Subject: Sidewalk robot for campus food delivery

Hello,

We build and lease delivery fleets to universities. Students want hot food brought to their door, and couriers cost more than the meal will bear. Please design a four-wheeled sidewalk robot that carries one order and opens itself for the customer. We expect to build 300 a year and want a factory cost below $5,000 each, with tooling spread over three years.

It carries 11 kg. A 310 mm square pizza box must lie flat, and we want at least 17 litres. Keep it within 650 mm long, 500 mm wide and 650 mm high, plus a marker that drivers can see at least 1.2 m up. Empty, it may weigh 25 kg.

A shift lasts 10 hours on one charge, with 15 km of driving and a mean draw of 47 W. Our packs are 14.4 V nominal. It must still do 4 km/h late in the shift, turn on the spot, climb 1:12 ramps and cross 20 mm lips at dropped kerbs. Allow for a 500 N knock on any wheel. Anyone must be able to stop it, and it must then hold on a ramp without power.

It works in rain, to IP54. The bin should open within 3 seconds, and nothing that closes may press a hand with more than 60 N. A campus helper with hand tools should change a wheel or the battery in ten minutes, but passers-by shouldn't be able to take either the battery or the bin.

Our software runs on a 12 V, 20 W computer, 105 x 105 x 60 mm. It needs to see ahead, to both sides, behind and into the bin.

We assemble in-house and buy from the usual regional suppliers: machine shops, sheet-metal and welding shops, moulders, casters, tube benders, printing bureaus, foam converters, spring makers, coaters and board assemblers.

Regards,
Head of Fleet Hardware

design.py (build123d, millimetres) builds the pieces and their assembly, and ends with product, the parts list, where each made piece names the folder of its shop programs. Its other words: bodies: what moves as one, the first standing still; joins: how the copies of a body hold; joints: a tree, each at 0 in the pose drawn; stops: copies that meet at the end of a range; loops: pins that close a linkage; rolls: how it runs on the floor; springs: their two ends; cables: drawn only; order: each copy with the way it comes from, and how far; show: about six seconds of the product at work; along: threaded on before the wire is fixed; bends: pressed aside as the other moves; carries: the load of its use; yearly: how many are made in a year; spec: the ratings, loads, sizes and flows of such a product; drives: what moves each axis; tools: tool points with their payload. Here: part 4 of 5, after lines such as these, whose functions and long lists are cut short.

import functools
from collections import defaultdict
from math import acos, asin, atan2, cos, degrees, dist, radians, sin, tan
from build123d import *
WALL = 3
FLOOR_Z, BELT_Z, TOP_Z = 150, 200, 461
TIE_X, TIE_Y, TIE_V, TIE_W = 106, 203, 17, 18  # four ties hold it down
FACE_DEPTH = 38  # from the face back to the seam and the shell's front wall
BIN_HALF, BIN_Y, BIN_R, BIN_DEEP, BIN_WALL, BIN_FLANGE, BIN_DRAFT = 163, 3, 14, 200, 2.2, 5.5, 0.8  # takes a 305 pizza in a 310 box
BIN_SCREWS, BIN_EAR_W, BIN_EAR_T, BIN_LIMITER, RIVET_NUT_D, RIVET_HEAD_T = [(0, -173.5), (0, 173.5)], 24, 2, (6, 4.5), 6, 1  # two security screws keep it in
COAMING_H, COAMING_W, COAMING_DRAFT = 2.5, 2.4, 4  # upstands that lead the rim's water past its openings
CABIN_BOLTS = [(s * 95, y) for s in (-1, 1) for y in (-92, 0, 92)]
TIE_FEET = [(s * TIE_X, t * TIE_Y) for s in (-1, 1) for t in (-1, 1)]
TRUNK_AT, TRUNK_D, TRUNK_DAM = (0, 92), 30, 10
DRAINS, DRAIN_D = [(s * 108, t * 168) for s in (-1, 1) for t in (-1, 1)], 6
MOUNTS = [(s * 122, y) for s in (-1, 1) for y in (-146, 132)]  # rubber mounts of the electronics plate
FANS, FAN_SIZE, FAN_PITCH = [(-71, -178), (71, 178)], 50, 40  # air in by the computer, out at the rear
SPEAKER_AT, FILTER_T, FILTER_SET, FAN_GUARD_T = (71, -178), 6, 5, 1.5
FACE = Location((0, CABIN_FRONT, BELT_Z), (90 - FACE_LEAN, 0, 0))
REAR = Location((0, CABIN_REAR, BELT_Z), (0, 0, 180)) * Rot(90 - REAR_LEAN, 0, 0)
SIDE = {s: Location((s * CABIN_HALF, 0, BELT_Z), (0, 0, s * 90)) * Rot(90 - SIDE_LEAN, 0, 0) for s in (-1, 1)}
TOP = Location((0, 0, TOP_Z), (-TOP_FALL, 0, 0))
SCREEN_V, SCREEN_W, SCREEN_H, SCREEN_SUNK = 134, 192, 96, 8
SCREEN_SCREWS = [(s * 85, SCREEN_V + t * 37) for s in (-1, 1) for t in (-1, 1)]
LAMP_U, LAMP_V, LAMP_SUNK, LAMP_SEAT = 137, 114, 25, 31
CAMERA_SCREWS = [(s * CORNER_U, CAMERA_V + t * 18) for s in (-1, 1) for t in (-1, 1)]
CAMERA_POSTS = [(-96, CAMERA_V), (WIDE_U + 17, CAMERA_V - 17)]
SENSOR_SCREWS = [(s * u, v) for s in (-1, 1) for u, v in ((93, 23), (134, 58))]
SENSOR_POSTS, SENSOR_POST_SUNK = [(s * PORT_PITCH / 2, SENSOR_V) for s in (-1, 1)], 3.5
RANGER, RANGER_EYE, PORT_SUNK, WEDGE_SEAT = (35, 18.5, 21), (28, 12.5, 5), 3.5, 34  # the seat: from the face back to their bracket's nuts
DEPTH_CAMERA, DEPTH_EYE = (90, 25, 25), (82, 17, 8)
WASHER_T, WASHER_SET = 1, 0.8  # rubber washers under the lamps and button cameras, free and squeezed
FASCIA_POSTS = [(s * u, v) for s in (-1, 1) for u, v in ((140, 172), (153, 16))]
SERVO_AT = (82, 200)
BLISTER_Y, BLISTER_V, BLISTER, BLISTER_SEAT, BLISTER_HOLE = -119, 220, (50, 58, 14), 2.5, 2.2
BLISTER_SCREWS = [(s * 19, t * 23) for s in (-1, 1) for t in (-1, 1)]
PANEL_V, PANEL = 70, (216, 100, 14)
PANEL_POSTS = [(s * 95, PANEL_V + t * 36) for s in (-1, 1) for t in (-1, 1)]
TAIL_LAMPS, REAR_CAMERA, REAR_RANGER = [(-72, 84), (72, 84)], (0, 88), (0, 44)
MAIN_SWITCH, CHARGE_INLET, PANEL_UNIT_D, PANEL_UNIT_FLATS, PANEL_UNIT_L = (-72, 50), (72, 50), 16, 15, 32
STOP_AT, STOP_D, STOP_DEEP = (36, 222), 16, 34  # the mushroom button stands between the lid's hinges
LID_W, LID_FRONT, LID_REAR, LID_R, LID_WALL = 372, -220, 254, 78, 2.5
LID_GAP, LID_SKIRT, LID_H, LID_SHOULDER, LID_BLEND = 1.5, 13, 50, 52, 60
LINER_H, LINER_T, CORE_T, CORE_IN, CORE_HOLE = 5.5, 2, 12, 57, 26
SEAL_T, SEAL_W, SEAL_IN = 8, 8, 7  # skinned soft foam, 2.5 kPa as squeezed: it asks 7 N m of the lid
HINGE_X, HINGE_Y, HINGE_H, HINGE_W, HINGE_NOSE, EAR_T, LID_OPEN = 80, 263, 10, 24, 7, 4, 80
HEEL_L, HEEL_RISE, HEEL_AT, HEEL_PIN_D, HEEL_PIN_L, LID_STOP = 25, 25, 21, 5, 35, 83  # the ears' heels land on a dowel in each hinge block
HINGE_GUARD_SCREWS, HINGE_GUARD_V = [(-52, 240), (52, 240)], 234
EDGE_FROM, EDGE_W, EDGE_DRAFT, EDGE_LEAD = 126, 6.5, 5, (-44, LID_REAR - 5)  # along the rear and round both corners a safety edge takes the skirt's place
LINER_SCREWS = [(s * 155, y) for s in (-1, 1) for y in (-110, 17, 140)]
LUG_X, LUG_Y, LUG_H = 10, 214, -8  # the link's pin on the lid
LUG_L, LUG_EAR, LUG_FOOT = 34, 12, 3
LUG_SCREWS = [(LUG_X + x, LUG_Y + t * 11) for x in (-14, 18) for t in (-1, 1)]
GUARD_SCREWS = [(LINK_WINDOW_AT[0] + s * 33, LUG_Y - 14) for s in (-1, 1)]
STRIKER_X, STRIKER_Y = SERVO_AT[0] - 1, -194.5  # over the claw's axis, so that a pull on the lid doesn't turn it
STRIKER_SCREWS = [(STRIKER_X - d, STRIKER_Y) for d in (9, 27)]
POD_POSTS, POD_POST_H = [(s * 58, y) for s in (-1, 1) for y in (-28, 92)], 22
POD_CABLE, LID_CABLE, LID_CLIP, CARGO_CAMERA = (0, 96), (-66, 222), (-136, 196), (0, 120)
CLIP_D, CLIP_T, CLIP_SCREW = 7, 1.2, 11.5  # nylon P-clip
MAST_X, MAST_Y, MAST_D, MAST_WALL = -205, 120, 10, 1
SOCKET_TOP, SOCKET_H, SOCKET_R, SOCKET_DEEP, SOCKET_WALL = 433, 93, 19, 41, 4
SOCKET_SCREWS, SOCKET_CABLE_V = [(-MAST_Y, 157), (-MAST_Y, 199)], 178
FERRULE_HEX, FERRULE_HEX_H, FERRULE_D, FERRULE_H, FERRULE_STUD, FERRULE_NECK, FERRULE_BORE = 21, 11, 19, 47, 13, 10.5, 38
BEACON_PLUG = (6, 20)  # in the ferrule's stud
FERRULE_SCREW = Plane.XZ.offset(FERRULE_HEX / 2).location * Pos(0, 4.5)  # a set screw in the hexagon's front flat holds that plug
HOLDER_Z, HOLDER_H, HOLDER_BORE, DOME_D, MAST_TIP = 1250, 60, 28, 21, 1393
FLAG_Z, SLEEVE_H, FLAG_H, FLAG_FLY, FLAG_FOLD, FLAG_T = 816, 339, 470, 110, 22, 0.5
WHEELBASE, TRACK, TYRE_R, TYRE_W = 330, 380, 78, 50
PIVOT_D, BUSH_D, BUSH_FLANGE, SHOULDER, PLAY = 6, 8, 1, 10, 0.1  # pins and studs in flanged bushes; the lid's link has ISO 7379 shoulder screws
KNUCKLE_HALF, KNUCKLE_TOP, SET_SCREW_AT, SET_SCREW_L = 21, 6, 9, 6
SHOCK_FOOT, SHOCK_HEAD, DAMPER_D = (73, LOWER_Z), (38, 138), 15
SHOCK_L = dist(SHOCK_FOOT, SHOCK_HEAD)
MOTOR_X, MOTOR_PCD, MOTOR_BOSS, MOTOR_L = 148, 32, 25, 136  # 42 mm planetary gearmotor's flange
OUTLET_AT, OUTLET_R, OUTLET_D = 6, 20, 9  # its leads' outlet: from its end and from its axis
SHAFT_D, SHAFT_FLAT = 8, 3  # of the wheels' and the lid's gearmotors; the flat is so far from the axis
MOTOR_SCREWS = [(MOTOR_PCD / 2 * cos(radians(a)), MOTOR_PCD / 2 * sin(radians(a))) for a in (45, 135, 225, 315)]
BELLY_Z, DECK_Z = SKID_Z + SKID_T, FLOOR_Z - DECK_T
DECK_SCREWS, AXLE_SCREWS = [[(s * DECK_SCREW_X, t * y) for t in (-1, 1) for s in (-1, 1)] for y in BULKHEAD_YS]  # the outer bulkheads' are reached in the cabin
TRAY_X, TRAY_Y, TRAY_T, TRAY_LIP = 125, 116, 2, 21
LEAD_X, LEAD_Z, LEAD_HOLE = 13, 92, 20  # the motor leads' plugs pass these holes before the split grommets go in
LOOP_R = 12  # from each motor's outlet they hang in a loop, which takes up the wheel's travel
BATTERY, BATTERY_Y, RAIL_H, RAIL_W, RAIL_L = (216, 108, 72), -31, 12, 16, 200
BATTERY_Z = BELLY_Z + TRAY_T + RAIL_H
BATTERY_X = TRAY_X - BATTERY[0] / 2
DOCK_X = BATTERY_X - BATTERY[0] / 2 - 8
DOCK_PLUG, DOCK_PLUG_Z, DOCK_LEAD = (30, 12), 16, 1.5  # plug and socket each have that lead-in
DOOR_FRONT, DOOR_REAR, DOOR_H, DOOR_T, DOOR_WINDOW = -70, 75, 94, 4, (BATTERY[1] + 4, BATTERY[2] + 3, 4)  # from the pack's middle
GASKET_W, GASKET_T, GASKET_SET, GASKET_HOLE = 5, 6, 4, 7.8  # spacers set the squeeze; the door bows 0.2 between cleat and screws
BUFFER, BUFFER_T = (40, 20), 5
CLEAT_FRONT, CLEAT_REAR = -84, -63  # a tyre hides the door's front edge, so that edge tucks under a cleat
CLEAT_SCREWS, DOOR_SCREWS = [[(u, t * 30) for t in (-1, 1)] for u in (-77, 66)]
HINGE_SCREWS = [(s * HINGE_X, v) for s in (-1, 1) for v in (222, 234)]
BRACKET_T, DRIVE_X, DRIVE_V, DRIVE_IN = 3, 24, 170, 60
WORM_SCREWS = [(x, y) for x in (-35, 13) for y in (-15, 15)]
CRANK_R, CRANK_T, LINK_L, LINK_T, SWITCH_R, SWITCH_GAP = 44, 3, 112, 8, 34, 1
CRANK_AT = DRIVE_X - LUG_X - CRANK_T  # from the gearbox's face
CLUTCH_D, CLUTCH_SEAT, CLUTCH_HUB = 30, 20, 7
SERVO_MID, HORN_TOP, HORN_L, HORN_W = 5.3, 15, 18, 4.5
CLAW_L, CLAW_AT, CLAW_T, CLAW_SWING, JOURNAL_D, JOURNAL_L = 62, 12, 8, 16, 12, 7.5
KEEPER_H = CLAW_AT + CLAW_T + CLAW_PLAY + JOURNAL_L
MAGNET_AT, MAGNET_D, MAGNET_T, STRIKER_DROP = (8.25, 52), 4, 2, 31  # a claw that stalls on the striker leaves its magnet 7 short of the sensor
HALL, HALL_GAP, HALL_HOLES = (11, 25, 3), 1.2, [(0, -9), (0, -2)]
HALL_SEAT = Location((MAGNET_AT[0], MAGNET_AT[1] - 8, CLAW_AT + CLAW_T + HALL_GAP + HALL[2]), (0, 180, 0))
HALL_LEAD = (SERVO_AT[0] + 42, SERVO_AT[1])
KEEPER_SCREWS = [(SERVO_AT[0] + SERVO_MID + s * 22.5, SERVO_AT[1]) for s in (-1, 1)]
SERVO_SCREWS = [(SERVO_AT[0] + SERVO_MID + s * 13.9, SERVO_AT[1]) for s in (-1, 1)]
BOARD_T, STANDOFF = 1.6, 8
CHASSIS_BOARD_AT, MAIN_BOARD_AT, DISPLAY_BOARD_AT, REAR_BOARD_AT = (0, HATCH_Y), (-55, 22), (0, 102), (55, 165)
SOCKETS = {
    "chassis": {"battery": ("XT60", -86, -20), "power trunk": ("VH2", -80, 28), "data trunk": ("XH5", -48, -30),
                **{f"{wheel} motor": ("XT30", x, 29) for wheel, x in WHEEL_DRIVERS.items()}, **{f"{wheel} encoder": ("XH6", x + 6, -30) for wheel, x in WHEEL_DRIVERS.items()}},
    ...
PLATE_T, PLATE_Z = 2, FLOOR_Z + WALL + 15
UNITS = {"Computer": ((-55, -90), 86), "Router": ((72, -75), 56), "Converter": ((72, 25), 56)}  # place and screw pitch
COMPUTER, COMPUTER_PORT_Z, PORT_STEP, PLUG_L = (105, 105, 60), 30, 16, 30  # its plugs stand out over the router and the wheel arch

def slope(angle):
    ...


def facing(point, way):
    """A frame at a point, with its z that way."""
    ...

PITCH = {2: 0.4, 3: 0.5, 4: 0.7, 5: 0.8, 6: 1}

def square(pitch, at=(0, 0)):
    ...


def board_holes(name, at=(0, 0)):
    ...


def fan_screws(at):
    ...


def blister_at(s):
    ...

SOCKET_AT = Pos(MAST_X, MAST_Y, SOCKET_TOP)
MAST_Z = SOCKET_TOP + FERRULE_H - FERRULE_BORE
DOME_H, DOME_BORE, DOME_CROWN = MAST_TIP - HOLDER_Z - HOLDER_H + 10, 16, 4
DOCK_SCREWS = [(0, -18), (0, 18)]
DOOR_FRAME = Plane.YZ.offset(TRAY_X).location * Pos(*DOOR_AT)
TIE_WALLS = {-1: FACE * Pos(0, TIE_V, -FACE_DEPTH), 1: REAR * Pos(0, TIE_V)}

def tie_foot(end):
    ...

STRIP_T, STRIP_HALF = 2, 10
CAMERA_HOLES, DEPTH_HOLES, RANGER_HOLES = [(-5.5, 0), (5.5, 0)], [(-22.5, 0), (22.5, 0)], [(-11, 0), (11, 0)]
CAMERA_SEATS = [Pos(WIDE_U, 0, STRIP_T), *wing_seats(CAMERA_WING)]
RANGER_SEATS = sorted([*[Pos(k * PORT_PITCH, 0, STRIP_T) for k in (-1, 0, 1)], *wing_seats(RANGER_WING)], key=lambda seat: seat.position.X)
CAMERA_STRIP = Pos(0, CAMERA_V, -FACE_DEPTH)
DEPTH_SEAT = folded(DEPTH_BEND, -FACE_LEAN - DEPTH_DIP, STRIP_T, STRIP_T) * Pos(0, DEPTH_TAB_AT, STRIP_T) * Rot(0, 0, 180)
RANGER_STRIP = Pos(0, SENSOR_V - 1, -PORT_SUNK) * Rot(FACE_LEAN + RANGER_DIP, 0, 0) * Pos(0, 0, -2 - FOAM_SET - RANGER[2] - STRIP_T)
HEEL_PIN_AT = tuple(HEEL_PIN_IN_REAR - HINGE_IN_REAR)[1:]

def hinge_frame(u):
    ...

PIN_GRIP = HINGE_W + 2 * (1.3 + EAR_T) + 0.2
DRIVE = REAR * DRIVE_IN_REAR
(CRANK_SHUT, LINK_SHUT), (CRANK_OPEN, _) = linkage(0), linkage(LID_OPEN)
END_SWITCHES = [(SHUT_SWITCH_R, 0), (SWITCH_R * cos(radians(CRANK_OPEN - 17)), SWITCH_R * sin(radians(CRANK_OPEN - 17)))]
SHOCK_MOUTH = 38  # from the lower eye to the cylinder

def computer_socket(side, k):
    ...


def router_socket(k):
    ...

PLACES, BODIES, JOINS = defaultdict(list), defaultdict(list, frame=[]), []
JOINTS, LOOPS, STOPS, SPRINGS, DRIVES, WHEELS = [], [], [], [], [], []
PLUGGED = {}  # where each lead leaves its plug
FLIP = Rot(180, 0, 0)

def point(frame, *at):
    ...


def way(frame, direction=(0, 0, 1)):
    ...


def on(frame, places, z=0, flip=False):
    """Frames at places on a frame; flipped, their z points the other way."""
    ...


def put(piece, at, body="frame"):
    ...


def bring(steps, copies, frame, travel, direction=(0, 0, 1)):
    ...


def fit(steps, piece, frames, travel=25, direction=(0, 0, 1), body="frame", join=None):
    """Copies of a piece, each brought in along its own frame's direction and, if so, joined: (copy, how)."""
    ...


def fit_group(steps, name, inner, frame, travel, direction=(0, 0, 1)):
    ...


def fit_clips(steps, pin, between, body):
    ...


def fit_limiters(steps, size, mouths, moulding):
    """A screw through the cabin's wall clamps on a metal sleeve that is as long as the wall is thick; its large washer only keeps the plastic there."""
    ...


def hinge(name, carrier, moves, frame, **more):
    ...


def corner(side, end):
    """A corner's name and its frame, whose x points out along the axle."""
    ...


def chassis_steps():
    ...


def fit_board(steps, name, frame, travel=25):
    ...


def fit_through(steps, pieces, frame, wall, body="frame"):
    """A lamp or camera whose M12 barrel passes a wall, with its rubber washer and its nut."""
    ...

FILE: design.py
def fit_face(steps):
    """Screen, latch, both bars and the fascia, on the shell's front wall."""
    wall, back = FACE * Pos(0, 0, -FACE_DEPTH), FACE * Pos(0, 0, -FACE_DEPTH - WALL)
    fit(steps, "Hexagon standoff", on(back, board_holes("display", DISPLAY_BOARD_AT), flip=True))
    fit(steps, "Button screw M3x6", on(wall, board_holes("display", DISPLAY_BOARD_AT)))
    fit_board(steps, "display", back * Pos(*DISPLAY_BOARD_AT, -10) * Rot(0, 180, 0))
    fit(steps, "LED panel", wall * Pos(0, SCREEN_V), 60)
    fit(steps, "Cap screw M3x10", on(back, SCREEN_SCREWS, flip=True))

    built, strip = [], FACE * CAMERA_STRIP
    fit(built, "Camera bracket", strip)
    camera = fit(built, "Depth camera", strip * DEPTH_SEAT)
    fit(built, "Depth camera gasket", strip * DEPTH_SEAT * Pos(0, 0, DEPTH_CAMERA[2]), join=(camera, "glue"))
    fit(built, "Button screw M3x6", on(strip * DEPTH_SEAT, DEPTH_HOLES, -STRIP_T, True))
    cameras = fit(built, "Wide camera", [strip * seat for seat in CAMERA_SEATS])
    fit(built, "Cap screw M2x6", [at for seat in CAMERA_SEATS for at in on(strip * seat, CAMERA_HOLES, -STRIP_T, True)])
    fit_group(steps, "bracket with cameras", built, FACE, 50)

    servo = wall * Pos(*SERVO_AT)
    horn = servo * Rot(0, 0, -CLAW_SWING)
    latch = bring(steps, [put("Servo case", servo), put("Servo output", horn, "latch")], servo, 40)
    fit(steps, "Cap screw M2x8", on(wall, SERVO_SCREWS, 2.5))
    fit(steps, "Nut M2", on(back, SERVO_SCREWS, flip=True))
    claw = fit(steps, "Latch claw", horn * Pos(0, 0, CLAW_AT), body="latch")
    fit(steps, "Latch magnet", horn * Pos(*MAGNET_AT, CLAW_AT + CLAW_T - MAGNET_T), body="latch", join=(claw, "glue"))
    built = []
    fit(built, "Latch bridge", servo)
    fit(built, "Latch sensor", servo * HALL_SEAT)
    fit(built, "Cap screw M2x6", on(servo * HALL_SEAT, HALL_HOLES, HALL_SEAT.position.Z - KEEPER_H, True))
    fit_group(steps, "latch bridge with sensor", built, servo, 40)
    fit(steps, "Cap screw M3x30", on(wall, KEEPER_SCREWS, KEEPER_H - 6), 45)
    fit(steps, "Lock nut M3", on(back, KEEPER_SCREWS, flip=True))
    hinge("latch", "frame", "latch", servo * Pos(0, 0, KEEPER_H - JOURNAL_L / 2), range=[0, CLAW_SWING])  # 0 is unlocked
    DRIVES.append({"joint": "latch", "by": latch, "rated": 0.06, "peak": 0.18, "speed": 500})
    bar = fit(steps, "Camera bar", FACE, 60)
    fit(steps, "Tapping screw 4.2x16", on(wall, CAMERA_POSTS, flip=True))
    fit(steps, "Camera bar tape", FACE, 45, join=(bar, "glue"))
    for place, camera in zip(("Middle", "Right", "Left"), cameras):
        steps.append({"put": [bead := put(f"{place} lens sealant", FACE)], "in_place": "poured"})
        JOINS.extend([bead, copy, "glue"] for copy in (bar, camera))

    built, strip = [], FACE * RANGER_STRIP
    fit(built, "Rangefinder bracket", strip)
    for seat in RANGER_SEATS:
        ranger = fit(built, "Rangefinder", strip * seat)
        fit(built, "Rangefinder gasket", strip * seat * Pos(0, 0, RANGER[2]), join=(ranger, "glue"))
    fit(built, "Cap screw M2x6", [at for seat in RANGER_SEATS for at in on(strip * seat, RANGER_HOLES, -STRIP_T, True)])
    bar = fit(built, "Sensor bar", FACE, 60)
    fit(built, "Sensor bar tape", FACE, 45, join=(bar, "glue"))
    fit(built, "Button screw M3x35", on(FACE, SENSOR_POSTS, -SENSOR_POST_SUNK), 50)
    fit(built, "Bracket wedge", on(FACE, SENSOR_POSTS, -WEDGE_SEAT), 25, (0, 0, -1))
    fit(built, "Lock nut M3", on(FACE, SENSOR_POSTS, -WEDGE_SEAT, True))
    fit_group(steps, "sensor bar with rangefinders", built, FACE, 70)
    fit(steps, "Cap screw M3x10", on(wall, [*CAMERA_SCREWS, *SENSOR_SCREWS], 2.5), 55)
    fit(steps, "Lock nut M3", on(back, [*CAMERA_SCREWS, *SENSOR_SCREWS], flip=True))

    built = []
    fascia = fit(built, "Fascia", FACE)
    fit(built, "Fascia tape", FACE, 45, (0, -0.3, -0.95), join=(fascia, "glue"))
    fit(built, "Screen window", FACE * Pos(0, SCREEN_V, -SCREEN_SUNK - 4.5), 40, (0, 0, -1), join=(fascia, "glue"))
    for s in (-1, 1):
        fit_through(built, ["Headlamp", "Headlamp lens"], FACE * Pos(s * LAMP_U, LAMP_V, -LAMP_SUNK), 2.5)
    fit_group(steps, "fascia with lamps", built, FACE, 70)
    fit(steps, "Tapping screw 3.5x13", on(back, FASCIA_POSTS, flip=True))


def fit_lid_drive(steps):
    """Hinge blocks outside the rear wall; bracket, worm gearmotor, slip clutch, crank, link and rear board inside it."""
    built, crank = [], DRIVE * Rot(0, 0, CRANK_SHUT)
    bracket = fit(built, "Drive bracket", REAR)
    fit(built, "Clinch standoff", on(REAR, board_holes("rear", REAR_BOARD_AT), -WALL, True), 12, (0, 0, -1), join=(bracket, "press"))
    gearbox, _, shaft = bring(built, [put("Lid gearbox", DRIVE), put("Lid motor", DRIVE), put("Lid motor shaft", crank, "crank")], DRIVE, 25, (0, 0, -1))
    fit(built, "Button screw M4x8", on(DRIVE, WORM_SCREWS, BRACKET_T), 15)
    fit(built, "End switch", on(DRIVE, END_SWITCHES, CRANK_AT - SWITCH_GAP - 30), 20, (0, 0, -1))
    fit(built, "Thin nut M8", on(DRIVE, END_SWITCHES, flip=True), 40)
    pin = crank * Pos(CRANK_R, 0, DRIVE_X - LUG_X)
    clutch = crank * Pos(0, 0, CRANK_AT)
    fit(built, "Clutch hub", clutch, body="crank")
    fit(built, "Set screw M4x10", clutch * facing((0, SHAFT_FLAT + 10, -CLUTCH_HUB / 2), (0, 1, 0)), 14, body="crank")
    fit(built, "Lid crank", clutch, body="crank")  # one body with the shaft; over 7.5 N m it slips
    fit(built, "Clutch nut", clutch * Pos(0, 0, CRANK_T), 15, body="crank")
    fit(built, "Lock nut M5", clutch * Pos(CRANK_R, 0) * FLIP, 15, (1, 0, 0), "crank")  # held behind the crank
    bushed, link = [], pin * Rot(0, 0, LINK_SHUT - CRANK_SHUT) * Pos(0, 0, BUSH_FLANGE + PLAY)
    copy = fit(bushed, "Lid link", link, body="link")
    fit(bushed, "Bush", on(link, [(0, 0), (LINK_L, 0)], flip=True), 12, body="link", join=(copy, "press"))
    fit_group(built, "link with bushes", bushed, pin, 20)
    fit(built, "Pivot screw", pin, body="crank")
    fit_board(built, "rear", REAR * Pos(*REAR_BOARD_AT, -WALL - STANDOFF) * Rot(0, 180, 0))
    steps.extend([{"group": "lid drive", "steps": built}, {"put": ["@lid drive"], "path": [way(REAR, (0, 0, -3)), [0, 0, -270]]}])
    for s in (-1, 1):
        bushed, block = [], hinge_frame(s * HINGE_X - HINGE_W / 2)
        copy = fit(bushed, "Hinge block", block)
        fit(bushed, "Bush", [block * FLIP, block * Pos(0, 0, HINGE_W)], 12, join=(copy, "press"))
        fit(bushed, "Heel pin", block * Pos(*HEEL_PIN_AT, (HINGE_W - HEEL_PIN_L) / 2), 40, join=(copy, "press"))
        fit_group(steps, f"{copy} with bushes", bushed, REAR, 30)
    fit(steps, "Cap screw M4x16", on(REAR, HINGE_SCREWS, -WALL - BRACKET_T, True), 110)
    fit(steps, "Hinge guard", hinge_frame(0), 30, (0, 1, 0))
    fit(steps, "Tapping screw 3.5x13", on(REAR, HINGE_GUARD_SCREWS, -WALL - BRACKET_T, True))
    hinge("lid crank", "frame", "crank", DRIVE * FLIP)
    hinge("lid link", "crank", "link", link)
    LOOPS.append({"between": ["link", "lid"], "at": point(link, LINK_L, 0, 0), "axis": [1, 0, 0]})
    # The motor turns the crank: 3.5 N m at 48 degrees a second, 4.4 at its current limit. The link gears it 2 to 1 at the shut,
    # heaviest end and 0.85 to 1 at the open end; it is listed on the lid, at the mean ratio
    ratio = (CRANK_SHUT - CRANK_OPEN) / LID_OPEN
    DRIVES.append({"joint": "lid", "by": [gearbox, shaft], "rated": round(3.5 * ratio, 1), "peak": round(4.4 * ratio, 1), "speed": round(48 / ratio)})


def fit_rear_panel(steps):
    built, skin = [], REAR * Pos(0, 0, PANEL[2])
    panel = fit(built, "Rear panel", REAR)
    for at in TAIL_LAMPS:
        fit_through(built, ["Tail lamp", "Tail lamp lens"], skin * Pos(*at), 2.5)
    fit_through(built, ["Button camera"], skin * Pos(*REAR_CAMERA), 2.5)
    for piece, at in (("Main switch", MAIN_SWITCH), ("Charge inlet", CHARGE_INLET)):
        fit(built, piece, skin * Pos(*at), 45)
        fit(built, "Panel nut M16", skin * Pos(*at, -2.5) * FLIP, 40)
    fit(built, "Rangefinder", skin * Pos(*REAR_RANGER, -23.5), 25, (0, 0, -1), join=(panel, "glue"))  # bedded in sealant, which also closes its window
    fit(built, "Panel gasket", REAR * Pos(0, PANEL_V), 30, (0, 0, -1), join=(panel, "glue"))
    fit_group(steps, "rear panel with lamps", built, REAR, 40)
    fit(steps, "Tapping screw 3.5x13", on(REAR, PANEL_POSTS, -WALL, True))


def cabin_steps():
    steps = []
    shell = fit(steps, "Cabin shell", Location())
    fit_limiters(steps, "M4", [Pos(x, 0) * wall for wall in TIE_WALLS.values() for x in (-TIE_X, TIE_X)], shell)
    fit(steps, "Rivet nut", on(TOP * Pos(0, BIN_Y), BIN_SCREWS), 15, join=(shell, "crimp"))
    fit(steps, "Camera grommet", [SIDE[s] * Pos(*blister_at(s)) for s in (-1, 1)], 10)
    fit(steps, "Mast grommet", SIDE[-1] * Pos(-MAST_Y, SOCKET_CABLE_V), 10)
    clip = TOP * Pos(*LID_CLIP, -WALL) * Rot(0, 0, 90) * FLIP
    fit(steps, "Cable clip", clip)
    fit(steps, "Button screw M4x12", clip * Pos(CLIP_SCREW, 0, -WALL) * FLIP)
    fit(steps, "Washer M4", clip * Pos(CLIP_SCREW, 0, 2 * CLIP_T))
    fit(steps, "Lock nut M4", clip * Pos(CLIP_SCREW, 0, 2 * CLIP_T + 0.8))
    fit(steps, "Rim grommet", TOP * Pos(*LID_CABLE), 10)
    fit(steps, "Button screw M3x12", on(TOP, GUARD_SCREWS))
    fit_lid_drive(steps)
    stop = REAR * Pos(*STOP_AT)
    bring(steps, [put("Stop switch", stop), put("Stop switch head", stop)], stop, 45)
    fit(steps, "Stop switch nut", stop * Pos(0, 0, -WALL) * FLIP, 40)
    fit_rear_panel(steps)
    for end, piece in ((-1, "Front tie"), (1, "Rear tie")):
        for x in (-TIE_X, TIE_X):
            built, foot, wall = [], Pos(x, 0) * tie_foot(end), Pos(x, 0) * TIE_WALLS[end]
            copy = fit(built, piece, foot)
            fit(built, "Clinch nut M4", [foot * Pos(0, 0, STRIP_T), wall * Pos(0, 0, -WALL - STRIP_T) * FLIP], 10, join=(copy, "press"))
            fit_group(steps, f"{copy} with nuts", built, wall, 25, (0, 0, -1))
            fit(steps, "Large washer M4", wall)
            fit(steps, "Button screw M4x10", wall * Pos(0, 0, 1))
    fit_face(steps)
    for s in (-1, 1):
        built, at = [], SIDE[s] * Pos(*blister_at(s))
        copy = fit(built, "Camera blister", at)
        fit_through(built, ["Button camera"], at * Pos(0, 0, BLISTER[2]), 2)
        fit_group(steps, f"{copy} with camera", built, at, 25)
        fit(steps, "Cap screw M2x8", on(at, BLISTER_SCREWS, BLISTER_SEAT))
        fit(steps, "Nut M2", on(at, BLISTER_SCREWS, -WALL, True))
    built = []
    socket = fit(built, "Mast socket", SIDE[-1])
    fit(built, "Thin nut M12", SOCKET_AT * Pos(0, 0, -SOCKET_WALL) * FLIP, 45, (1, 0, 0), join=(socket, "glue"))
    fit(built, "Insert M4", on(SIDE[-1], SOCKET_SCREWS, flip=True), 12, join=(socket, "press"))  # knurled, and melted in
    fit_group(steps, "mast socket with inserts", built, SIDE[-1], 25)
    fit(steps, "Backing plate", SIDE[-1] * Pos(-MAST_Y, SOCKET_CABLE_V, -WALL) * FLIP)
    fit(steps, "Button screw M4x12", on(SIDE[-1], SOCKET_SCREWS, -WALL - 2, True))
    fit_group(steps, "lid with pod", lid_steps(), TOP, 50)
    for s in (-1, 1):
        pin = TOP * Plane((s * HINGE_X, HINGE_Y, HINGE_H), x_dir=(0, -1, 0), z_dir=(s, 0, 0)).location
        fit(steps, "Hinge pin", pin, 45, body="lid")
        fit_clips(steps, pin, PIN_GRIP, "lid")
    steps.append({"put": [put("Pivot screw", TOP * facing((LUG_X, LUG_Y, LUG_H), (-1, 0, 0)), "lid")], "path": [[-25, 0, 0], [0, 0, -280]]})
    hinge("lid", "frame", "lid", TOP * facing((0, HINGE_Y, HINGE_H), (-1, 0, 0)), range=[0, LID_STOP])
    STOPS.append({"joint": "lid", "at": LID_STOP, "between": ["Lid-1", "Heel pin-1"]})
    steps.append({"put": [put("Link guard", TOP * Pos(0, 0, -WALL))], "path": [way(TOP, (0, 0, -10)), way(TOP, (0, -90, 0)), [0, 0, -270]]})
    steps.append({"put": [put("Lock nut M3", at) for at in on(TOP, GUARD_SCREWS, -WALL - 3, True)], "path": steps[-1]["path"]})
    return steps


def tub_steps():
    steps, floor = [], Pos(0, 0, FLOOR_Z)
    tub = fit(steps, "Cabin tub", Location())
    fit_limiters(steps, "M6", on(floor, CABIN_BOLTS, WALL), tub)
    fit_limiters(steps, "M4", on(floor, [*MOUNTS, *TIE_FEET, *AXLE_SCREWS], WALL), tub)
    fit(steps, "Belt seal", Location())
    fit(steps, "Drain valve", on(floor, DRAINS), 10, (0, 0, -1))
    fit(steps, "Vent filter", on(floor, [*FANS, SPEAKER_AT], WALL), 60)
    fit(steps, "Filter spacer", on(floor, [p for at in (*FANS, SPEAKER_AT) for p in fan_screws(at)], WALL), 60)
    inlet, outlet, speaker = on(floor, [*FANS, SPEAKER_AT], WALL + FILTER_SET)
    fit(steps, "Fan guard", [inlet, outlet], 60)
    fit(steps, "Fan", inlet * Pos(0, 0, FAN_GUARD_T), 60)
    fit(steps, "Fan", outlet * Pos(0, 0, FAN_GUARD_T + 10) * FLIP, 60, (0, 0, -1))
    fit(steps, "Speaker", speaker, 60)
    for places, bolt, high in ((FANS, "Button screw M4x25", FAN_GUARD_T + 10), ([SPEAKER_AT], "Button screw M4x16", 2)):
        holes = [p for at in places for p in fan_screws(at)]
        fit(steps, bolt, on(floor, holes, flip=True), 30)
        fit(steps, "Lock nut M4", on(floor, holes, WALL + FILTER_SET + high))
    fit(steps, "Rubber mount", on(floor, MOUNTS, WALL), 60)
    fit(steps, "Large washer M4", on(floor, MOUNTS, flip=True))
    fit(steps, "Button screw M4x8", on(floor, MOUNTS, -1, True))
    return steps


def electronics_steps():
    steps, plate = [], Pos(0, 0, PLATE_Z)
    copy = fit(steps, "Electronics plate", plate)
    fit(steps, "Clinch standoff", on(plate, board_holes("main", MAIN_BOARD_AT)), 12, (0, 0, -1), join=(copy, "press"))
    fit_board(steps, "main", plate * Pos(*MAIN_BOARD_AT, STANDOFF))
    for piece, (at, pitch) in UNITS.items():
        fit(steps, piece, plate * Pos(*at, PLATE_T))
        fit(steps, "Button screw M3x6", on(plate, square(pitch, at), flip=True))
    return steps


def lid_steps():
    steps, lined, roof, under = [], [], TOP * Pos(0, 0, LID_H), TOP * Pos(0, 0, LINER_H)
    lid = (fit(steps, "Lid", TOP, body="lid"), "glue")
    fit(steps, "Satellite antenna", roof * Pos(0, 50), body="lid", join=lid)
    fit(steps, "Mobile antenna", on(roof, [(-56, 32), (56, 32)]), body="lid", join=lid)
    fit(steps, "Sensor pod", roof, 50, body="lid")
    fit(steps, "Tapping screw 3.5x13", on(roof, POD_POSTS, POD_POST_H - LID_WALL, True), 80, body="lid")
    liner = fit(lined, "Lid liner", under, body="lid")
    fit_through(lined, ["Button camera"], under * Pos(*CARGO_CAMERA) * FLIP, LINER_T, "lid")
    fit(lined, "Grommet", under * Pos(*LID_CABLE) * FLIP, 10, body="lid")
    fit(lined, "Lid core", under * Pos(0, 0, LINER_T), body="lid", join=(liner, "glue"))
    fit(lined, "Lid seal", under * Pos(0, 0, -SEAL_T), 20, (0, 0, -1), "lid", (liner, "glue"))
    fit(lined, "Safety edge", TOP, 20, (0, 0, -1), "lid", (liner, "glue"))
    fit_group(steps, "liner with core and seal", lined, TOP, 50, (0, 0, -1))
    fit(steps, "Tapping screw 3.5x13", on(under, LINER_SCREWS, flip=True), body="lid")
    fit(steps, "Lid lug", under * Pos(LUG_X, LUG_Y), 25, (0, 0, -1), "lid")
    fit(steps, "Striker", under * Pos(STRIKER_X, STRIKER_Y), 25, (0, 0, -1), "lid")
    fit(steps, "Tapping screw 4.2x16", on(under, LUG_SCREWS, -LUG_FOOT, True), body="lid")
    fit(steps, "Tapping screw 3.5x13", on(under, STRIKER_SCREWS, -STRIP_T, True), body="lid")
    return steps


def mast_steps():
    steps, foot = [], Pos(MAST_X, MAST_Y)
    ferrule = (fit(steps, "Mast ferrule", SOCKET_AT), "glue")
    fit(steps, "Beacon plug", SOCKET_AT * Pos(0, 0, -FERRULE_STUD), 25, (0, 0, -1), join=ferrule)
    fit(steps, "Set screw M4x6", SOCKET_AT * FERRULE_SCREW * Pos(0, 0, (BEACON_PLUG[0] - FERRULE_HEX) / 2 + SET_SCREW_L), 12)
    mast = fit(steps, "Mast", foot * Pos(0, 0, MAST_Z), 50, join=ferrule)
    cloth = foot * Plane((0, MAST_D / 2 + 0.05 + FLAG_T, FLAG_Z), x_dir=(0, 0, 1), z_dir=(0, -1, 0)).location
    flag = fit(steps, "Flag", cloth, 480, (1, 0, 0), join=(mast, "glue"))  # a sewn sleeve, taped on
    fit(steps, "Flag edging", cloth * Pos(0, 0, FLAG_T), join=(flag, "sew"))
    holder = (fit(steps, "Lamp holder", foot * Pos(0, 0, HOLDER_Z), 50, join=(mast, "glue")), "glue")
    fit(steps, "Beacon", foot * Pos(0, 0, MAST_TIP - DOME_H), join=holder)
    fit(steps, "Lamp dome", foot * Pos(0, 0, MAST_TIP - DOME_H), 100, join=holder)
    return steps


def robot_steps():
    steps, floor = chassis_steps(), Pos(0, 0, FLOOR_Z + WALL)
    fit_group(steps, "tub with fans", tub_steps(), floor, 60)
    fit(steps, "Large washer M6", on(floor, CABIN_BOLTS), 70)
    fit(steps, "Cap screw M6x12", on(floor, CABIN_BOLTS, 1.6), 70)
    fit(steps, "Large washer M4", on(floor, AXLE_SCREWS), 70)
    fit(steps, "Cap screw M4x16", on(floor, AXLE_SCREWS, 1), 70)
    fit(steps, "Trunk grommet", floor * Pos(*TRUNK_AT), 60)
    fit_group(steps, "electronics", electronics_steps(), floor, 70)
    fit(steps, "Button screw M4x6", on(Pos(0, 0, PLATE_Z), MOUNTS, PLATE_T), 70)
    fit_group(steps, "cabin with lid", cabin_steps(), floor, 100)
    for at in on(floor, TIE_FEET, -WALL, True):
        steps.append({"put": [put("Large washer M4", at)], "path": [[0, 0, -12], [0, at.position.Y / 6, 0], [0, 0, -60]]})
    fit(steps, "Button screw M4x10", on(floor, TIE_FEET, -WALL - 1, True), 15)
    # With the lid open, the cabin's leads are plugged in through the bin's window; then the bin is hung in and screwed down
    built, ears = [], TOP * Pos(0, BIN_Y, RIVET_HEAD_T)
    copy = fit(built, "Cargo bin", TOP * Pos(0, BIN_Y, COAMING_H))
    fit(built, "Bin limiter", on(ears, BIN_SCREWS), 10, join=(copy, "press"))
    fit_group(steps, "bin with limiters", built, TOP, BIN_DEEP + 20)
    fit(steps, "Bin screw", on(ears, BIN_SCREWS, BIN_EAR_T))
    for step in steps[-2:]:
        step["aside"] = dict.fromkeys(BODIES["lid"], [0, 450, 100])
    fit_group(steps, "mast with flag", mast_steps(), SOCKET_AT, 50)
    fit(steps, "Battery", Pos(BATTERY_X, BATTERY_Y, BATTERY_Z), 330, (1, 0, 0))
    built = []
    door = fit(built, "Battery door", DOOR_FRAME * Pos(0, 0, GASKET_SET))
    fit(built, "Door gasket", DOOR_FRAME * Pos(0, 0, GASKET_SET - GASKET_T), 10, (0, 0, -1), join=(door, "glue"))
    fit(built, "Door buffer", DOOR_FRAME * Pos(0, DOCK_PLUG_Z - 1 - BATTERY[2] / 2, GASKET_SET - BUFFER_T), 10, (0, 0, -1), join=(door, "glue"))
    fit(built, "Door spacer", on(DOOR_FRAME, DOOR_SCREWS), 10, (0, 0, -1))
    steps.extend([{"group": "door with gasket", "steps": built}, {"put": ["@door with gasket"], "path": [[0, CLEAT_REAR - DOOR_FRONT + 1, 0], [20, 0, 0]]}])
    fit(steps, "Door screw", on(DOOR_FRAME, DOOR_SCREWS, GASKET_SET + DOOR_T))
    return steps


ORDER = robot_steps()


# ================================================================ harness
# The leads are tied into looms, and behind each grommet; those to the hatch are 120 longer, to let it down
CABLES, TWIN = [], ("red", "black")


def run(d, corners, body="frame"):
    """A lead's points and directions along straights that are joined by bends of over three diameters' radius."""
    p = [c.position if isinstance(c, Location) else Vector(c) for c in corners]
    ways = [(b - a).normalized() for a, b in zip(p, p[1:])]
    stations = [(p[0], ways[0])]
    for at, before, after in zip(p[1:], ways, ways[1:]):
        back = 3.3 * d * slope(before.get_angle(after) / 2)
        stations += [(at - before * back, before), (at + after * back, after)]
    return [[body, [round(v, 2) for v in at], [round(v, 4) for v in to]] for at, to in (*stations, (p[-1], ways[-1]))]


def cable(d, *runs, finish="black rubber"):
    CABLES.append({"d": d, "finish": finish, "through": [station for stations in runs for station in stations]})


def lead(d, *corners, finish="black rubber"):
    cable(d, run(d, corners), finish=finish)


def wires(colours, *corners, d=1.2):
    """Cores that run side by side."""
    stations, beside = run(1.7 * d, corners), []
    last = Vector(stations[0][2])
    side = Plane((0, 0, 0), z_dir=last).x_dir
    for ahead in (Vector(station[2]) for station in stations):
        side, last = side - (last + ahead) * (side.dot(ahead) / (1 + last.dot(ahead))), ahead
        beside.append(side)
    for k, colour in enumerate(colours):
        off = d * (k - (len(colours) - 1) / 2)
        cable(d, [[body, [round(v, 2) for v in Vector(at) + side * off], to] for (body, at, to), side in zip(stations, beside)], finish=f"{colour} rubber")


def leave(frame, length):
    return [frame, frame * Pos(0, 0, length)]


def drop(corners, z):
    """The same corners, and one more plumb under or over the last."""
    return [*corners, (corners[-1].position.X, corners[-1].position.Y, z)]


def down_to(board_name, socket, z, beside=0):
    return drop([PLUGGED[board_name, socket] * Pos(beside, 0)], z)[::-1]


def into(board_name, socket, length, beside=0):
    return leave(PLUGGED[board_name, socket] * Pos(beside, 0), length)[::-1]


def plug_end(unit, socket):
    return Pos(*UNITS[unit][0], PLATE_Z + PLATE_T) * socket * Pos(0, 0, PLUG_L)


def computer_port(side, k, z):
    return drop(leave(plug_end("Computer", computer_socket(side, k)), 13), z)[::-1]


def chassis_harness():
    for side in (-1, 1):
        for end in (-1, 1):
            name, frame = corner(side, end)
            for what, d, beside, rise, colour in (("motor", 2.4, -1.3, 1.6, "black"), ("motor", 2.4, 1.3, 1.6, "red"), ("encoder", 2.6, 0, -1.8, "grey")):
                x, z = side * LEAD_X + beside, LEAD_Z + rise
                level = z if end > 0 else DECK_Z - 11 + rise
                *_, plug = last = down_to("chassis", f"{name} {what}", level, 1.5 * beside)
                way_in = [(x, plug.position.Y + (14 if rise < 0 else side * beside), z)] if end > 0 else [(x, 18 - TRAY_Y - rise, z), (x, 18 - TRAY_Y - rise, level)]
                outlet = Pos(side * (MOTOR_X - MOTOR_L + OUTLET_AT) + beside, end * WHEELBASE / 2, TYRE_R - OUTLET_R)
                loop = [[f"{name} knuckle", point(outlet, 0, -end * rise, 0), [0, 0, -1]], [f"{name} knuckle", point(outlet, -2 * side, -end * LOOP_R, rise - LOOP_R), [0, -end, 0]]]
                cable(d, loop, run(d, [(x, end * (TRAY_Y + 3), z), *way_in, *last]), finish=f"{colour} rubber")
    for s, finish in ((-1, "black rubber"), (1, "red rubber")):
        dock = Pos(DOCK_X + 3 * s, BATTERY_Y, BELLY_Z + TRAY_T + 42)
        lead(4.2, *drop([dock], 108), (DOCK_X + 3 * s, 26, 108), *down_to("chassis", "battery", 108, 3.6 * s), finish=finish)
    (x, y), (converter_x, converter_y), level = TRUNK_AT, UNITS["Converter"][0], PLATE_Z + 14
    lead(5, *down_to("chassis", "power trunk", 108)[::-1], (x + 8, y - 3, 108), (x + 8, y - 3, level), (converter_x, y - 3, level), (converter_x, converter_y + 37, level), finish="red rubber")
    lead(4.5, *down_to("chassis", "data trunk", 120)[::-1], (x - 6, y + 6, 120), (x - 6, y + 6, 212), *down_to("main", "data trunk", 212), finish="grey rubber")
    for s, finish in ((-2, "red rubber"), (2, "black rubber")):
        lead(2.4, (converter_x - 37, 36, level - s), *drop([Pos(converter_x - 49 - s, 36, level - s)], 210 - s), *down_to("main", "12 V", 210 - s, s), finish=finish)


def supply_harness():
    """From the rear panel down the trunk and over the pack's leads to the dock: a two-core lead each."""
    for at, d, (x, y), level, dock_y in ((MAIN_SWITCH, 3, (6, 6), 134, -20), (CHARGE_INLET, 5, (-6, -5), 124, -12)):
        x, y, dock = TRUNK_AT[0] + x, TRUNK_AT[1] + y, Pos(DOCK_X, BATTERY_Y + dock_y, BELLY_Z + TRAY_T + 42)
        plug = leave(REAR * Pos(*at, PANEL[2] - PANEL_UNIT_L) * FLIP, 22)
        lead(d, *drop(plug, 210), (x, y + 40, 210), (x, y, 210), (x, y, level), (x, y - 40, level), (DOCK_X, 36, level), *drop([dock], level)[::-1])


def floor_harness():
    lead(3, *down_to("main", "computer", 222)[::-1], *computer_port(1, 5, 222), finish="red rubber")
    lead(2.4, *down_to("main", "serial", 234)[::-1], *computer_port(1, 4, 234))
    network, router = leave(plug_end("Computer", computer_socket(1, 2)), 29), leave(plug_end("Router", router_socket(1)), 19)
    lead(4, *network, network[1] * Pos(-68, 0), *router[::-1], finish="blue rubber")
    wires(TWIN, *drop(leave(plug_end("Router", router_socket(0)), 8), 212), (UNITS["Router"][0][0], -8, 212), *down_to("main", "router", 212))
    inlet, outlet = (Pos(x, y + s * (FAN_SIZE / 2 - 1), FLOOR_Z + WALL + FILTER_SET + FAN_GUARD_T + 10) for (x, y), s in zip(FANS, (1, -1)))
    wires(TWIN, *drop([inlet], 202), (-160, inlet.position.Y, 202), (-160, 20, 202), *down_to("main", "inlet fan", 202))
    wires(TWIN, *drop([outlet], 202), *down_to("main", "outlet fan", 202))
    wires(TWIN, *drop([Pos(*SPEAKER_AT, FLOOR_Z + WALL + FILTER_SET + 14)], 237), *down_to("main", "speaker", 237))


def front_harness():
    wall = FACE * Pos(0, 0, -FACE_DEPTH)
    seats = [DEPTH_SEAT, *CAMERA_SEATS]
    for seat, length, port in zip(seats, (16, 16, 10, 10), ((-1, 0), (1, 0), (-1, 1), (1, 1))):
        lead(2.6, *drop(leave(FACE * CAMERA_STRIP * seat * FLIP, length), 233), *computer_port(*port, 233))
    for s, port in ((-1, 2), (1, 3)):
        lead(2.6, *drop(leave(SIDE[s] * Pos(*blister_at(s), BLISTER[2] + WASHER_SET - 18) * FLIP, 10), 226), *computer_port(s, port, 226))
    for k, seat in enumerate(RANGER_SEATS, 1):
        lead(1.8, *leave(FACE * RANGER_STRIP * seat * FLIP, 26), (30 * k - 120, -160, 242), (8 * k - 150, -70, 242), *down_to("main", f"rangefinder {k}", 242), finish="grey rubber")
    for s, name in ((-1, "right lamp"), (1, "left lamp")):
        wires(TWIN, *drop(leave(FACE * Pos(s * LAMP_U, LAMP_V, WASHER_SET - LAMP_SUNK - 10) * FLIP, 20), 250), *down_to("main", name, 250))
    wires((*TWIN, "orange"), *drop(leave(wall * facing((SERVO_AT[0] + SERVO_MID - 11.4, SERVO_AT[1], -12), (-1, 0, 0)), 7), 247), *down_to("main", "latch", 247))
    sensor = leave(wall * Pos(*SERVO_AT) * HALL_SEAT * facing((0, -HALL[1] / 2, HALL[2] / 2), (0, -1, 0)), 15)
    _, v, z = (wall.inverse() * sensor[1]).position
    lead(2, *sensor, wall * Pos(HALL_LEAD[0], v, z), wall * Pos(*HALL_LEAD, z), *drop([wall * Pos(*HALL_LEAD, -12)], 253), *down_to("main", "latch sensor", 253), finish="grey rubber")
    lead(3, *drop(into("display", "main", 11)[::-1], 230), (0, -152, 230), (0, -140, 244), *down_to("main", "display", 244), finish="grey rubber")
    for socket, d, length, finish in (("panel", 1, 5, "light grey plastic"), ("5 V", 2, 6.5, "red rubber")):
        u = -SOCKETS["display"][socket][1]
        lead(d, *leave(wall * Pos(u, SCREEN_V + 14, 10) * FLIP, 42.5), *into("display", socket, length), finish=finish)

def rear_harness():
    def behind(at, deep, length):
        return leave(REAR * Pos(*at, PANEL[2] - deep) * FLIP, length)

    lead(4.5, *down_to("main", "rear", 232)[::-1], *drop(into("rear", "main", 40)[::-1], 232)[::-1], finish="grey rubber")
    for at, name in zip(TAIL_LAMPS, ("left lamp", "right lamp")):
        wires(TWIN, *behind(at, 10 - WASHER_SET, 26), *into("rear", name, 12))
    wires(("yellow", "yellow", "red", "red"), *leave(REAR * Pos(*STOP_AT, -STOP_DEEP) * FLIP, 10), *into("rear", "stop", 21))
    lead(1.8, *behind(REAR_RANGER, 23.5, 34), *into("rear", "rangefinder", 22), finish="grey rubber")
    lead(2.6, *drop(behind(REAR_CAMERA, 18 - WASHER_SET, 72), 240), *computer_port(-1, 5, 240))
    for s, finish in ((-1, "black rubber"), (1, "red rubber")):
        lead(1.6, *leave(DRIVE * facing((-99, 10.4 * s, -16.5), (-1, 0, 0)), 10), REAR * Pos(10, 61, 3 * s - DRIVE_IN), *into("rear", "motor", 24, 2 * s), finish=finish)
    for k, (at, name) in enumerate(zip(END_SWITCHES, ("shut", "open"))):
        lead(2.4, *leave(DRIVE * Pos(*at, CRANK_AT - SWITCH_GAP - 30) * FLIP, 22), REAR * Pos(-66, 112 + 4 * k, -22), REAR * Pos(20, 112 + 4 * k, -32), *into("rear", name, 14))
    wall, stud = SIDE[-1] * Pos(-MAST_Y, SOCKET_CABLE_V), SOCKET_TOP - FERRULE_STUD
    round_boss = [(MAST_X, MAST_Y, stud - 3), (MAST_X - 4, MAST_Y - 9, stud - 14), wall * Pos(9, 0, 25), wall * Pos(0, 0, 6), wall * Pos(0, 0, -14)]
    wires(TWIN, (MAST_X, MAST_Y, MAST_TIP - DOME_H), (MAST_X, MAST_Y, stud + BEACON_PLUG[1]))
    wires(TWIN, (MAST_X, MAST_Y, stud), *round_boss, wall * Pos(-80, 0, -16), *into("rear", "beacon", 24))


def lid_harness():
    """Three antenna leads, the cargo camera's and the safety edge's; as the lid opens they slide through the rim, from a loop that hangs from the clip."""
    roof, (router_x, router_y) = TOP * Pos(0, 0, LID_H), UNITS["Router"][0]
    starts = [[roof * Pos(-56, 72, 12), roof * Pos(-40, 80, 12)], [roof * Pos(0, 79, 12)], [roof * Pos(56, 72, 12), roof * Pos(40, 80, 12)]]
    clip = TOP * Pos(*LID_CLIP, -WALL - CLIP_T - CLIP_D / 2)
    for k, (a, b) in enumerate(square(2.6)):
        d, x, y = 2 if k < 3 else 2.6, LID_CABLE[0] + a, LID_CABLE[1] + b
        if k < 3:
            hole = Pos(POD_CABLE[0] + 3 * (k - 1), POD_CABLE[1])
            first = [*starts[k], roof * hole * Pos(0, 0, 12), TOP * hole * Pos(0, 0, 38)]
            port = router_y + 20 * (k - 1)
            last = [(router_x + 52, port, 246), (router_x + 52, port, PLATE_Z + 14), (router_x + 37, port, PLATE_Z + 14)]
        else:
            first, last = leave(TOP * Pos(*CARGO_CAMERA, LINER_H + 18 - WASHER_SET), 12), computer_port(-1, 4, 246)
        in_lid = run(d, [*first, TOP * Pos(x, y, 23), TOP * Pos(x, y, -WALL - 2)], "lid")
        cable(d, in_lid, run(d, [clip * Pos(17 + b, a, -48), clip * Pos(17 + b, a, b), *drop([clip * Pos(-17 - b, a, b)], 246), *last]))
    d, under, (x, y), plug = 1.6, -2.6, LID_CABLE, into("rear", "safety edge", 24)
    in_lid = run(d, [*leave(TOP * Pos(*EDGE_LEAD, LINER_H), 6.5), TOP * Pos(x, y + under, 19), TOP * Pos(x, y + under, -WALL - 2)], "lid")
    cable(d, in_lid, run(d, [clip * Pos(17 + under, 0, -48), clip * Pos(17 + under, 0, under), *drop([clip * Pos(-17 - under, 0, under)], plug[0].position.Z), *plug]), finish="yellow rubber")


for harness in (chassis_harness, supply_harness, floor_harness, front_harness, rear_harness, lid_harness):
    harness()


# ================================================================ the product
def made(folder, material, finish, **more):
    return {"folder": folder, "material": material, "finish": finish, **more}


def bought(name, material, finish, grams, **more):
    return {"bought": name, "material": material, "finish": finish, "grams": grams, **more}


def thread(d, start, end, male=False, pitch=None):
    return {"male": male, "d": d, "pitch": pitch or PITCH[d], "from": start, "to": end}


def threads(places, d, deep):
    return [thread(d, (x, y, 0), (x, y, deep)) for x, y in places]


BLACK, GLOSS, POWDER, ANODISED, BLUE = "#222327 plastic", "#141518 plastic", "#1e1f22 paint", "#18181a anodised", "#1583b5 anodised"
SMOKED = "#191c20 plastic"
TYRE = "pneumatic tyre 6 x 2 with inner tube, 156 x 50, 50 kg"
WHEEL_MOTOR = "sealed planetary gear motor 42 mm, IP65, 36:1, 14.4 V, 180 rpm, 2 N m at 5.5 A, 6 N m briefly, with shaft seal; encoder and spring-applied brake 0.06 N m under its sealed cap"
WHEEL_BEARING = "sealed ball bearing 6802-2RS, 15 x 24 x 5"
STOP_BUTTON = "emergency stop button 16 mm, 30 mm head, twist release, 2 NC, 3 A, IP65"
LID_MOTOR = "self-locking worm gear motor 5840, 12 V 10 rpm, 3.5 N m, D-shaft 8 x 15"
SERVO = "micro servo 23 x 12 with metal gears, 5 V, 0.18 N m"
DAMPER = "oil damper, 96 between eyes of 8, body M15 x 1, with bump buffer 13 x 6 x 19 of 95 Shore A polyurethane"
HEADLAMP, TAIL_LAMP = "sealed LED lamp 28 mm, white, 12 V 1 W", "sealed LED lamp 28 mm, red, 12 V 0.5 W"
SHOULDER_THREAD = [thread(5, (0, 0, -2.4), (0, 0, -9.5), True)]
PANEL_THREAD = [thread(PANEL_UNIT_D, (0, 0, 0), (0, 0, -12), True, 1)]

PIECES = {
    "Cabin tub": made("cabin_tub", "PP", BLACK),
    "Cabin shell": made("cabin_shell", "PP", "#3c3e48 plastic"),
    "Fascia": made("fascia", "PC-ABS", BLACK),
    "Camera bar": made("camera_bar", "PC-ABS", GLOSS),
    "Sensor bar": made("sensor_bar", "PC-ABS", GLOSS),
    "Rear panel": made("rear_panel", "PC-ABS", BLACK),
    "Lid": made("lid", "PC-ABS", "#262b36 paint"),
    "Sensor pod": made("sensor_pod", "PC-ABS", GLOSS),
    "Cargo bin": made("cargo_bin", "PP", "light grey plastic"),
    "Screen window": made("screen_window", "PC", SMOKED),
    "Camera blister": made("camera_blister", "PA12", BLACK),
    "Camera bracket": made("camera_bracket", "aluminium 5052-H32", ANODISED),
    "Rangefinder bracket": made("rangefinder_bracket", "aluminium 5052-H32", ANODISED),
    "Bracket wedge": made("bracket_wedge", "PA12", "white plastic"),
    "Rangefinder gasket": made("rangefinder_gasket", "foam", "black rubber"),
    "Depth camera gasket": made("depth_camera_gasket", "foam", "black rubber"),
    "Panel gasket": made("panel_gasket", "foam", "black rubber"),
    "Front tie": made("front_tie", "aluminium 5052-H32", "aluminium"),
    "Rear tie": made("rear_tie", "aluminium 5052-H32", "aluminium"),
    "Lid liner": made("lid_liner", "ABS", "grey plastic"),
    "Lid core": made("lid_core", "foam", "white foam"),
    "Lid seal": made("lid_seal", "foam", "black rubber"),
    "Lid lug": made("lid_lug", "aluminium 6061-T6", "aluminium"),
    "Striker": made("striker", "stainless steel 304", "stainless steel"),
    "Latch claw": made("latch_claw", "PA12", "white plastic"),
    "Latch bridge": made("latch_bridge", "PA12", "white plastic"),
    "Hinge block": made("hinge_block", "aluminium 6061-T6", ANODISED),
    "Hinge pin": made("hinge_pin", "stainless steel 303", "stainless steel"),
    "Hinge guard": made("hinge_guard", "PA12", BLACK),
    "Lid crank": made("lid_crank", "stainless steel 304", "stainless steel"),
    "Lid link": made("lid_link", "aluminium 6061-T6", "aluminium"),
    "Link guard": made("link_guard", "PA12", BLACK),
    "Drive bracket": made("drive_bracket", "aluminium 5052-H32", "aluminium"),
    "Mast socket": made("mast_socket", "PA6-GF30", BLACK),
    "Backing plate": made("backing_plate", "aluminium 5052-H32", "aluminium"),
    "Mast ferrule": made("mast_ferrule", "aluminium 7075-T6", ANODISED, threads=[thread(12, (0, 0, -3), (0, 0, -FERRULE_STUD), True, 1)]),
    "Flag": made("flag", "fabric", "#ff7435 fabric"),
    "Lamp holder": made("lamp_holder", "PA12", "#f4571e plastic"),
    "Lamp dome": made("lamp_dome", "acrylic", "clear"),
    "Chassis tray": made("chassis_tray", "aluminium 5052-H32", POWDER),
    "Deck": made("deck", "aluminium 5052-H32", POWDER),
    "Bumper": made("bumper", "aluminium 5052-H32", POWDER),
    "Belly hatch": made("belly_hatch", "aluminium 5052-H32", POWDER),
    "Hatch gasket": made("hatch_gasket", "foam", "black rubber"),
    "Battery pad": made("battery_pad", "foam", "black rubber"),
    "Battery rail": made("battery_rail", "HDPE", "white plastic"),
    "Battery door": made("battery_door", "aluminium 5052-H32", POWDER),
    "Door gasket": made("door_gasket", "foam", "black rubber"),
    "Door buffer": made("door_buffer", "foam", "black rubber"),
    "Door cleat": made("door_cleat", "aluminium 5052-H32", POWDER),
    "Vent filter": made("vent_filter", "foam", "#2a2a2c fabric"),
    "Fan guard": made("fan_guard", "aluminium 5052-H32", "aluminium"),
    "Electronics plate": made("electronics_plate", "aluminium 5052-H32", "aluminium"),
    "Bulkhead": made("bulkhead", "aluminium 6061-T6", ANODISED),
    "Axle tie": made("axle_tie", "aluminium 6061-T6", ANODISED),
    "Lower arm": made("lower_arm", "aluminium 6061-T6", ANODISED),
    "Upper arm": made("upper_arm", "aluminium 6061-T6", ANODISED),
    "Knuckle": made("knuckle", "aluminium 6061-T6", ANODISED),
    "Knuckle pin": made("knuckle_pin", "stainless steel 303", "stainless steel"),
    "Pivot stud": made("pivot_stud", "alloy steel 42CrMo4", "nickel"),
    "Wheel hub": made("wheel_hub", "aluminium 7075-T6", ANODISED),
    "Bearing spacer": made("bearing_spacer", "aluminium 6061-T6", "aluminium"),
    "Bearing retainer": made("bearing_retainer", "aluminium 6061-T6", ANODISED),
    "Inner rim": made("inner_rim", "aluminium A380", "aluminium"),
    "Outer rim": made("outer_rim", "aluminium A380", "aluminium"),
    "Shock spring": made("shock_spring", "spring steel", POWDER),
    "Spring collar": made("spring_collar", "aluminium 6061-T6", BLUE),
    "Shock sleeve": made("shock_sleeve", "stainless steel 303", "stainless steel"),
    "Chassis board": made("chassis_board", "FR4", "green"),
    "Main board": made("main_board", "FR4", "green"),
    "Display board": made("display_board", "FR4", "green"),
    "Rear board": made("rear_board", "FR4", "green"),
    "Tyre": bought(TYRE, "rubber", "black rubber", 240),
    "Inner tube": bought(TYRE, "butyl rubber", "black rubber", 60, flexible=True),
    "Wheel gearbox": bought(WHEEL_MOTOR, "steel and zinc", "black paint", 290, threads=threads(MOTOR_SCREWS, 4, -8)),
    "Wheel motor": bought(WHEEL_MOTOR, "steel", "black paint", 352),
    "Wheel motor shaft": bought(WHEEL_MOTOR, "steel C45", "steel", 12),
    "Damper body": bought(DAMPER, "aluminium", ANODISED, 22, threads=[thread(DAMPER_D, (0, 0, SHOCK_MOUTH + 3), (0, 0, SHOCK_L - 26), True, 1)]),
    "Damper rod": bought(DAMPER, "steel", BLUE, 16),
    "Damper buffer": bought(DAMPER, "rubber PU", "black rubber", 2.4),
    "Bearing inner ring": bought(WHEEL_BEARING, "bearing steel 100Cr6", "steel", 2.5),
    "Bearing outer ring": bought(WHEEL_BEARING, "bearing steel 100Cr6", "steel", 5),
    "Hub seal": bought("rotary shaft lip seal 18 x 24 x 3, springless, nbr", "rubber NBR", "black rubber", 1.2),
    "Hub plug": bought("EPDM push-in sealing plug for an 8.5 mm hole", "rubber", "black rubber", 0.5),
    "Circlip": bought("shaft circlip DIN 471 15 x 1, groove 14.3 x 1.1", "spring steel", "blackened spring steel", 0.7, flexible=True),
    "Bush": bought("flanged plain bush 6 x 8 x 8, flange 12, plastic", "filled pa6 with solid lubricant", "dark grey plastic", 0.35),
    "Pivot screw": bought("shoulder screw 6 x 10, M5, ISO 7379, 12.9", "alloy steel 12.9", "blackened steel", 5.9, threads=SHOULDER_THREAD),
    "Trunk grommet": bought("open grommet for a 30 mm hole, 6 mm panel", "rubber", "black rubber", 3, flexible=True),
    "Grommet": bought("rubber grommet, blind, for a 12 mm hole, 12 x 8, 2 mm panel", "rubber", "black rubber", 1, flexible=True),
    "Motor grommet": bought("split rubber grommet, blind, for a 20 mm hole, 20 x 16, 2 mm panel", "rubber", "black rubber", 2, flexible=True),
    "Mast grommet": bought("rubber grommet, blind, for a 12 mm hole, 12 x 8, 3 mm panel", "rubber", "black rubber", 1.1, flexible=True),
    "Camera grommet": bought("rubber grommet for a 16 mm hole, 16 x 12, 3 mm panel", "rubber", "black rubber", 1.4, flexible=True),
    "Rim grommet": bought("split rubber grommet for an 18 mm hole, 18 x 14, 3 mm panel", "rubber", "black rubber", 1.6, flexible=True),
    "Drain valve": bought("silicone umbrella drain valve for a 6 mm hole, 3 mm panel", "silicone", "black rubber", 0.2, flexible=True),
    "Sealing washer": bought("EPDM washer 12 x 18 x 1", "rubber EPDM", "black rubber", 0.2),
    "Cable clip": bought("nylon P-clip 7 mm, 10 wide, M4, black", "pa6", "black plastic", 0.7, flexible=True),
    "Battery": bought("lithium-ion battery pack 14.4 V 38 Ah, 4S11P of 18650 cells, with 40 A protection board, fuse, thermistor, input for a main switch, 8 A charge port and handle", "cells in ABS", "dark blue plastic", 2800),
    "Battery dock": bought("blind-mate battery connector with floating contacts: 2 of 60 A, 2 of 10 A for charging, 2 for the main switch", "PA6-GF30", "yellow plastic", 45, threads=threads(DOCK_SCREWS, 4, 8)),
    "Computer": bought("embedded GPU computer 12 V 20 W with heat sink", "aluminium", "dark grey paint", 650, threads=threads(square(UNITS["Computer"][1]), 3, 6)),
    "Router": bought("LTE router with satellite receiver, 12 V 3 W", "aluminium", "grey paint", 130, threads=threads(square(UNITS["Router"][1]), 3, 6)),
    "Converter": bought("DC-DC converter 9 to 18 V in, 12 V 10 A out", "aluminium", "aluminium", 240, threads=threads(square(UNITS["Converter"][1]), 3, 6)),
    "Rubber mount": bought("rubber buffer mount 15 x 15 M4, two tapped holes 6 deep", "rubber and steel", "black rubber", 7, threads=[thread(4, (0, 0, 0), (0, 0, 6)), thread(4, (0, 0, 15), (0, 0, 9))]),
    "Fan": bought("axial fan 50 x 50 x 10, 12 V 1.2 W", "pbt, glass-filled", "black plastic", 24),
    "Speaker": bought("waterproof loudspeaker 50 x 50, 8 ohm, 2 W", "zinc steel", "black plastic", 40),
    "LED panel": bought("LED matrix panel 64 x 32, pitch 3, 5 V 4 W", "PC and FR4", "#0c0c0e plastic", 170, threads=threads([(u, v - SCREEN_V) for u, v in SCREEN_SCREWS], 3, 8)),
    "Depth camera": bought("stereo depth camera 90 x 25 x 25, USB, 5 V 3.5 W", "aluminium", "#2c2f33 paint", 72, threads=threads(DEPTH_HOLES, 3, 5)),
    "Wide camera": bought("sealed wide-angle camera 1920 x 1080, USB, 5 V 1.5 W", "aluminium", "black paint", 22, threads=threads(CAMERA_HOLES, 2, 5)),
    "Middle lens sealant": bought("black MS-polymer sealant, a bead round the middle lens", "rubber", "black rubber", 0.2),
    "Right lens sealant": bought("black MS-polymer sealant, a bead round the right lens", "rubber", "black rubber", 2),
    "Left lens sealant": bought("black MS-polymer sealant, a bead round the left lens", "rubber", "black rubber", 2),
    "Belt seal": bought("closed-cell foam strip 1.5 x 2.4, 1270 long", "foam", "black rubber", 0.4),
    "Fascia tape": bought("self-adhesive foam tape 2.5 x 1.2, 930 long", "foam", "black rubber", 0.5),
    "Camera bar tape": bought("self-adhesive foam tape 2.5 x 1.2, 850 long", "foam", "black rubber", 0.4),
    "Sensor bar tape": bought("self-adhesive foam tape 2.5 x 1.2, 810 long", "foam", "black rubber", 0.4),
    "Button camera": bought("sealed button camera, M12 x 1, 5 V 1.5 W, USB lead that plugs into its back", "aluminium", "black paint", 10, threads=[thread(12, (0, 0, 0), (0, 0, -18), True, 1)]),
    "Rangefinder": bought("single-beam laser rangefinder 12 m, 5 V, IP65", "PC-ABS", "#25262b plastic", 12, threads=threads(RANGER_HOLES, 2, 5)),
    "Headlamp": bought(HEADLAMP, "aluminium", "black paint", 15, threads=[thread(12, (0, 0, 0), (0, 0, -10), True, 1)]),
    "Headlamp lens": bought(HEADLAMP, "PC", "#d9d68e plastic", 1),
    "Tail lamp": bought(TAIL_LAMP, "aluminium", "black paint", 15, threads=[thread(12, (0, 0, 0), (0, 0, -10), True, 1)]),
    "Tail lamp lens": bought(TAIL_LAMP, "PC", "red plastic", 1),
    "Beacon": bought("LED beacon insert 12 V 0.5 W", "FR4", "white plastic", 6),
    "Beacon plug": bought("round in-line coaxial socket with its plug, 6 x 20, 1 A; it turns as the mast is screwed in", "PA66 and tinned brass", "black plastic", 1.5),
    "Flag edging": bought("reflective edging tape 6 wide, 690 long", "fabric", "#8a8088 fabric", 1),
    "Mast": bought("pultruded glass-fibre tube 10 x 8, black, cut to 836", "glass-fibre epoxy", BLACK, 45),
    "Stop switch": bought(STOP_BUTTON, "pa6", "yellow plastic", 10, threads=[thread(STOP_D, (0, 0, 0), (0, 0, -10), True, 1)]),
    "Stop switch head": bought(STOP_BUTTON, "pa6", "red plastic", 6),
    "Stop switch nut": bought("fixing ring M16 x 1", "pa6", "grey plastic", 1.5, threads=[thread(STOP_D, (0, 0, 0), (0, 0, 4), pitch=1)]),
    "Main switch": bought("sealed key switch 16 mm, off and on, key comes out in both, 1 A, IP65, with panel seal and plug-in lead", "zinc alloy", "nickel", 24, threads=PANEL_THREAD),
    "Charge inlet": bought("sealed charging socket 16 mm, 2 poles, keyed, 10 A, IP67, with panel seal, screw cap and plug-in lead", "pa6", "black plastic", 12, threads=PANEL_THREAD),
    "Panel nut M16": bought("panel nut M16 x 1, 19 across flats, 3 thick", "brass", "nickel", 2.8, threads=[thread(PANEL_UNIT_D, (0, 0, 0), (0, 0, 3), pitch=1)]),
    "Satellite antenna": bought("self-adhesive satellite antenna 60 x 20", "ABS", "black plastic", 70),
    "Mobile antenna": bought("self-adhesive LTE antenna 80 x 14", "ABS", "black plastic", 18),
    "Lid gearbox": bought(LID_MOTOR, "zinc alloy", "zinc alloy", 230, threads=threads(WORM_SCREWS, 4, -6)),
    "Lid motor": bought(LID_MOTOR, "nickel steel", "nickel", 160),
    "Lid motor shaft": bought(LID_MOTOR, "steel", "steel", 18.7),
    "Clutch hub": bought("hub of a friction slip clutch 30 mm, 2 to 10 N m, D-bore 8", "steel", "blackened steel", 60, threads=[thread(CLUTCH_SEAT, (0, 0, CRANK_T + 1), (0, 0, CRANK_T + 10), True, 1), thread(4, (0, CLUTCH_D / 2, -CLUTCH_HUB / 2), (0, SHAFT_FLAT, -CLUTCH_HUB / 2))]),
    "Clutch nut": bought("adjusting nut of that clutch, with disc springs and lining, set to 7.5 N m", "steel", "blackened steel", 22, threads=[thread(CLUTCH_SEAT, (0, 0, 4), (0, 0, 10), pitch=1)]),
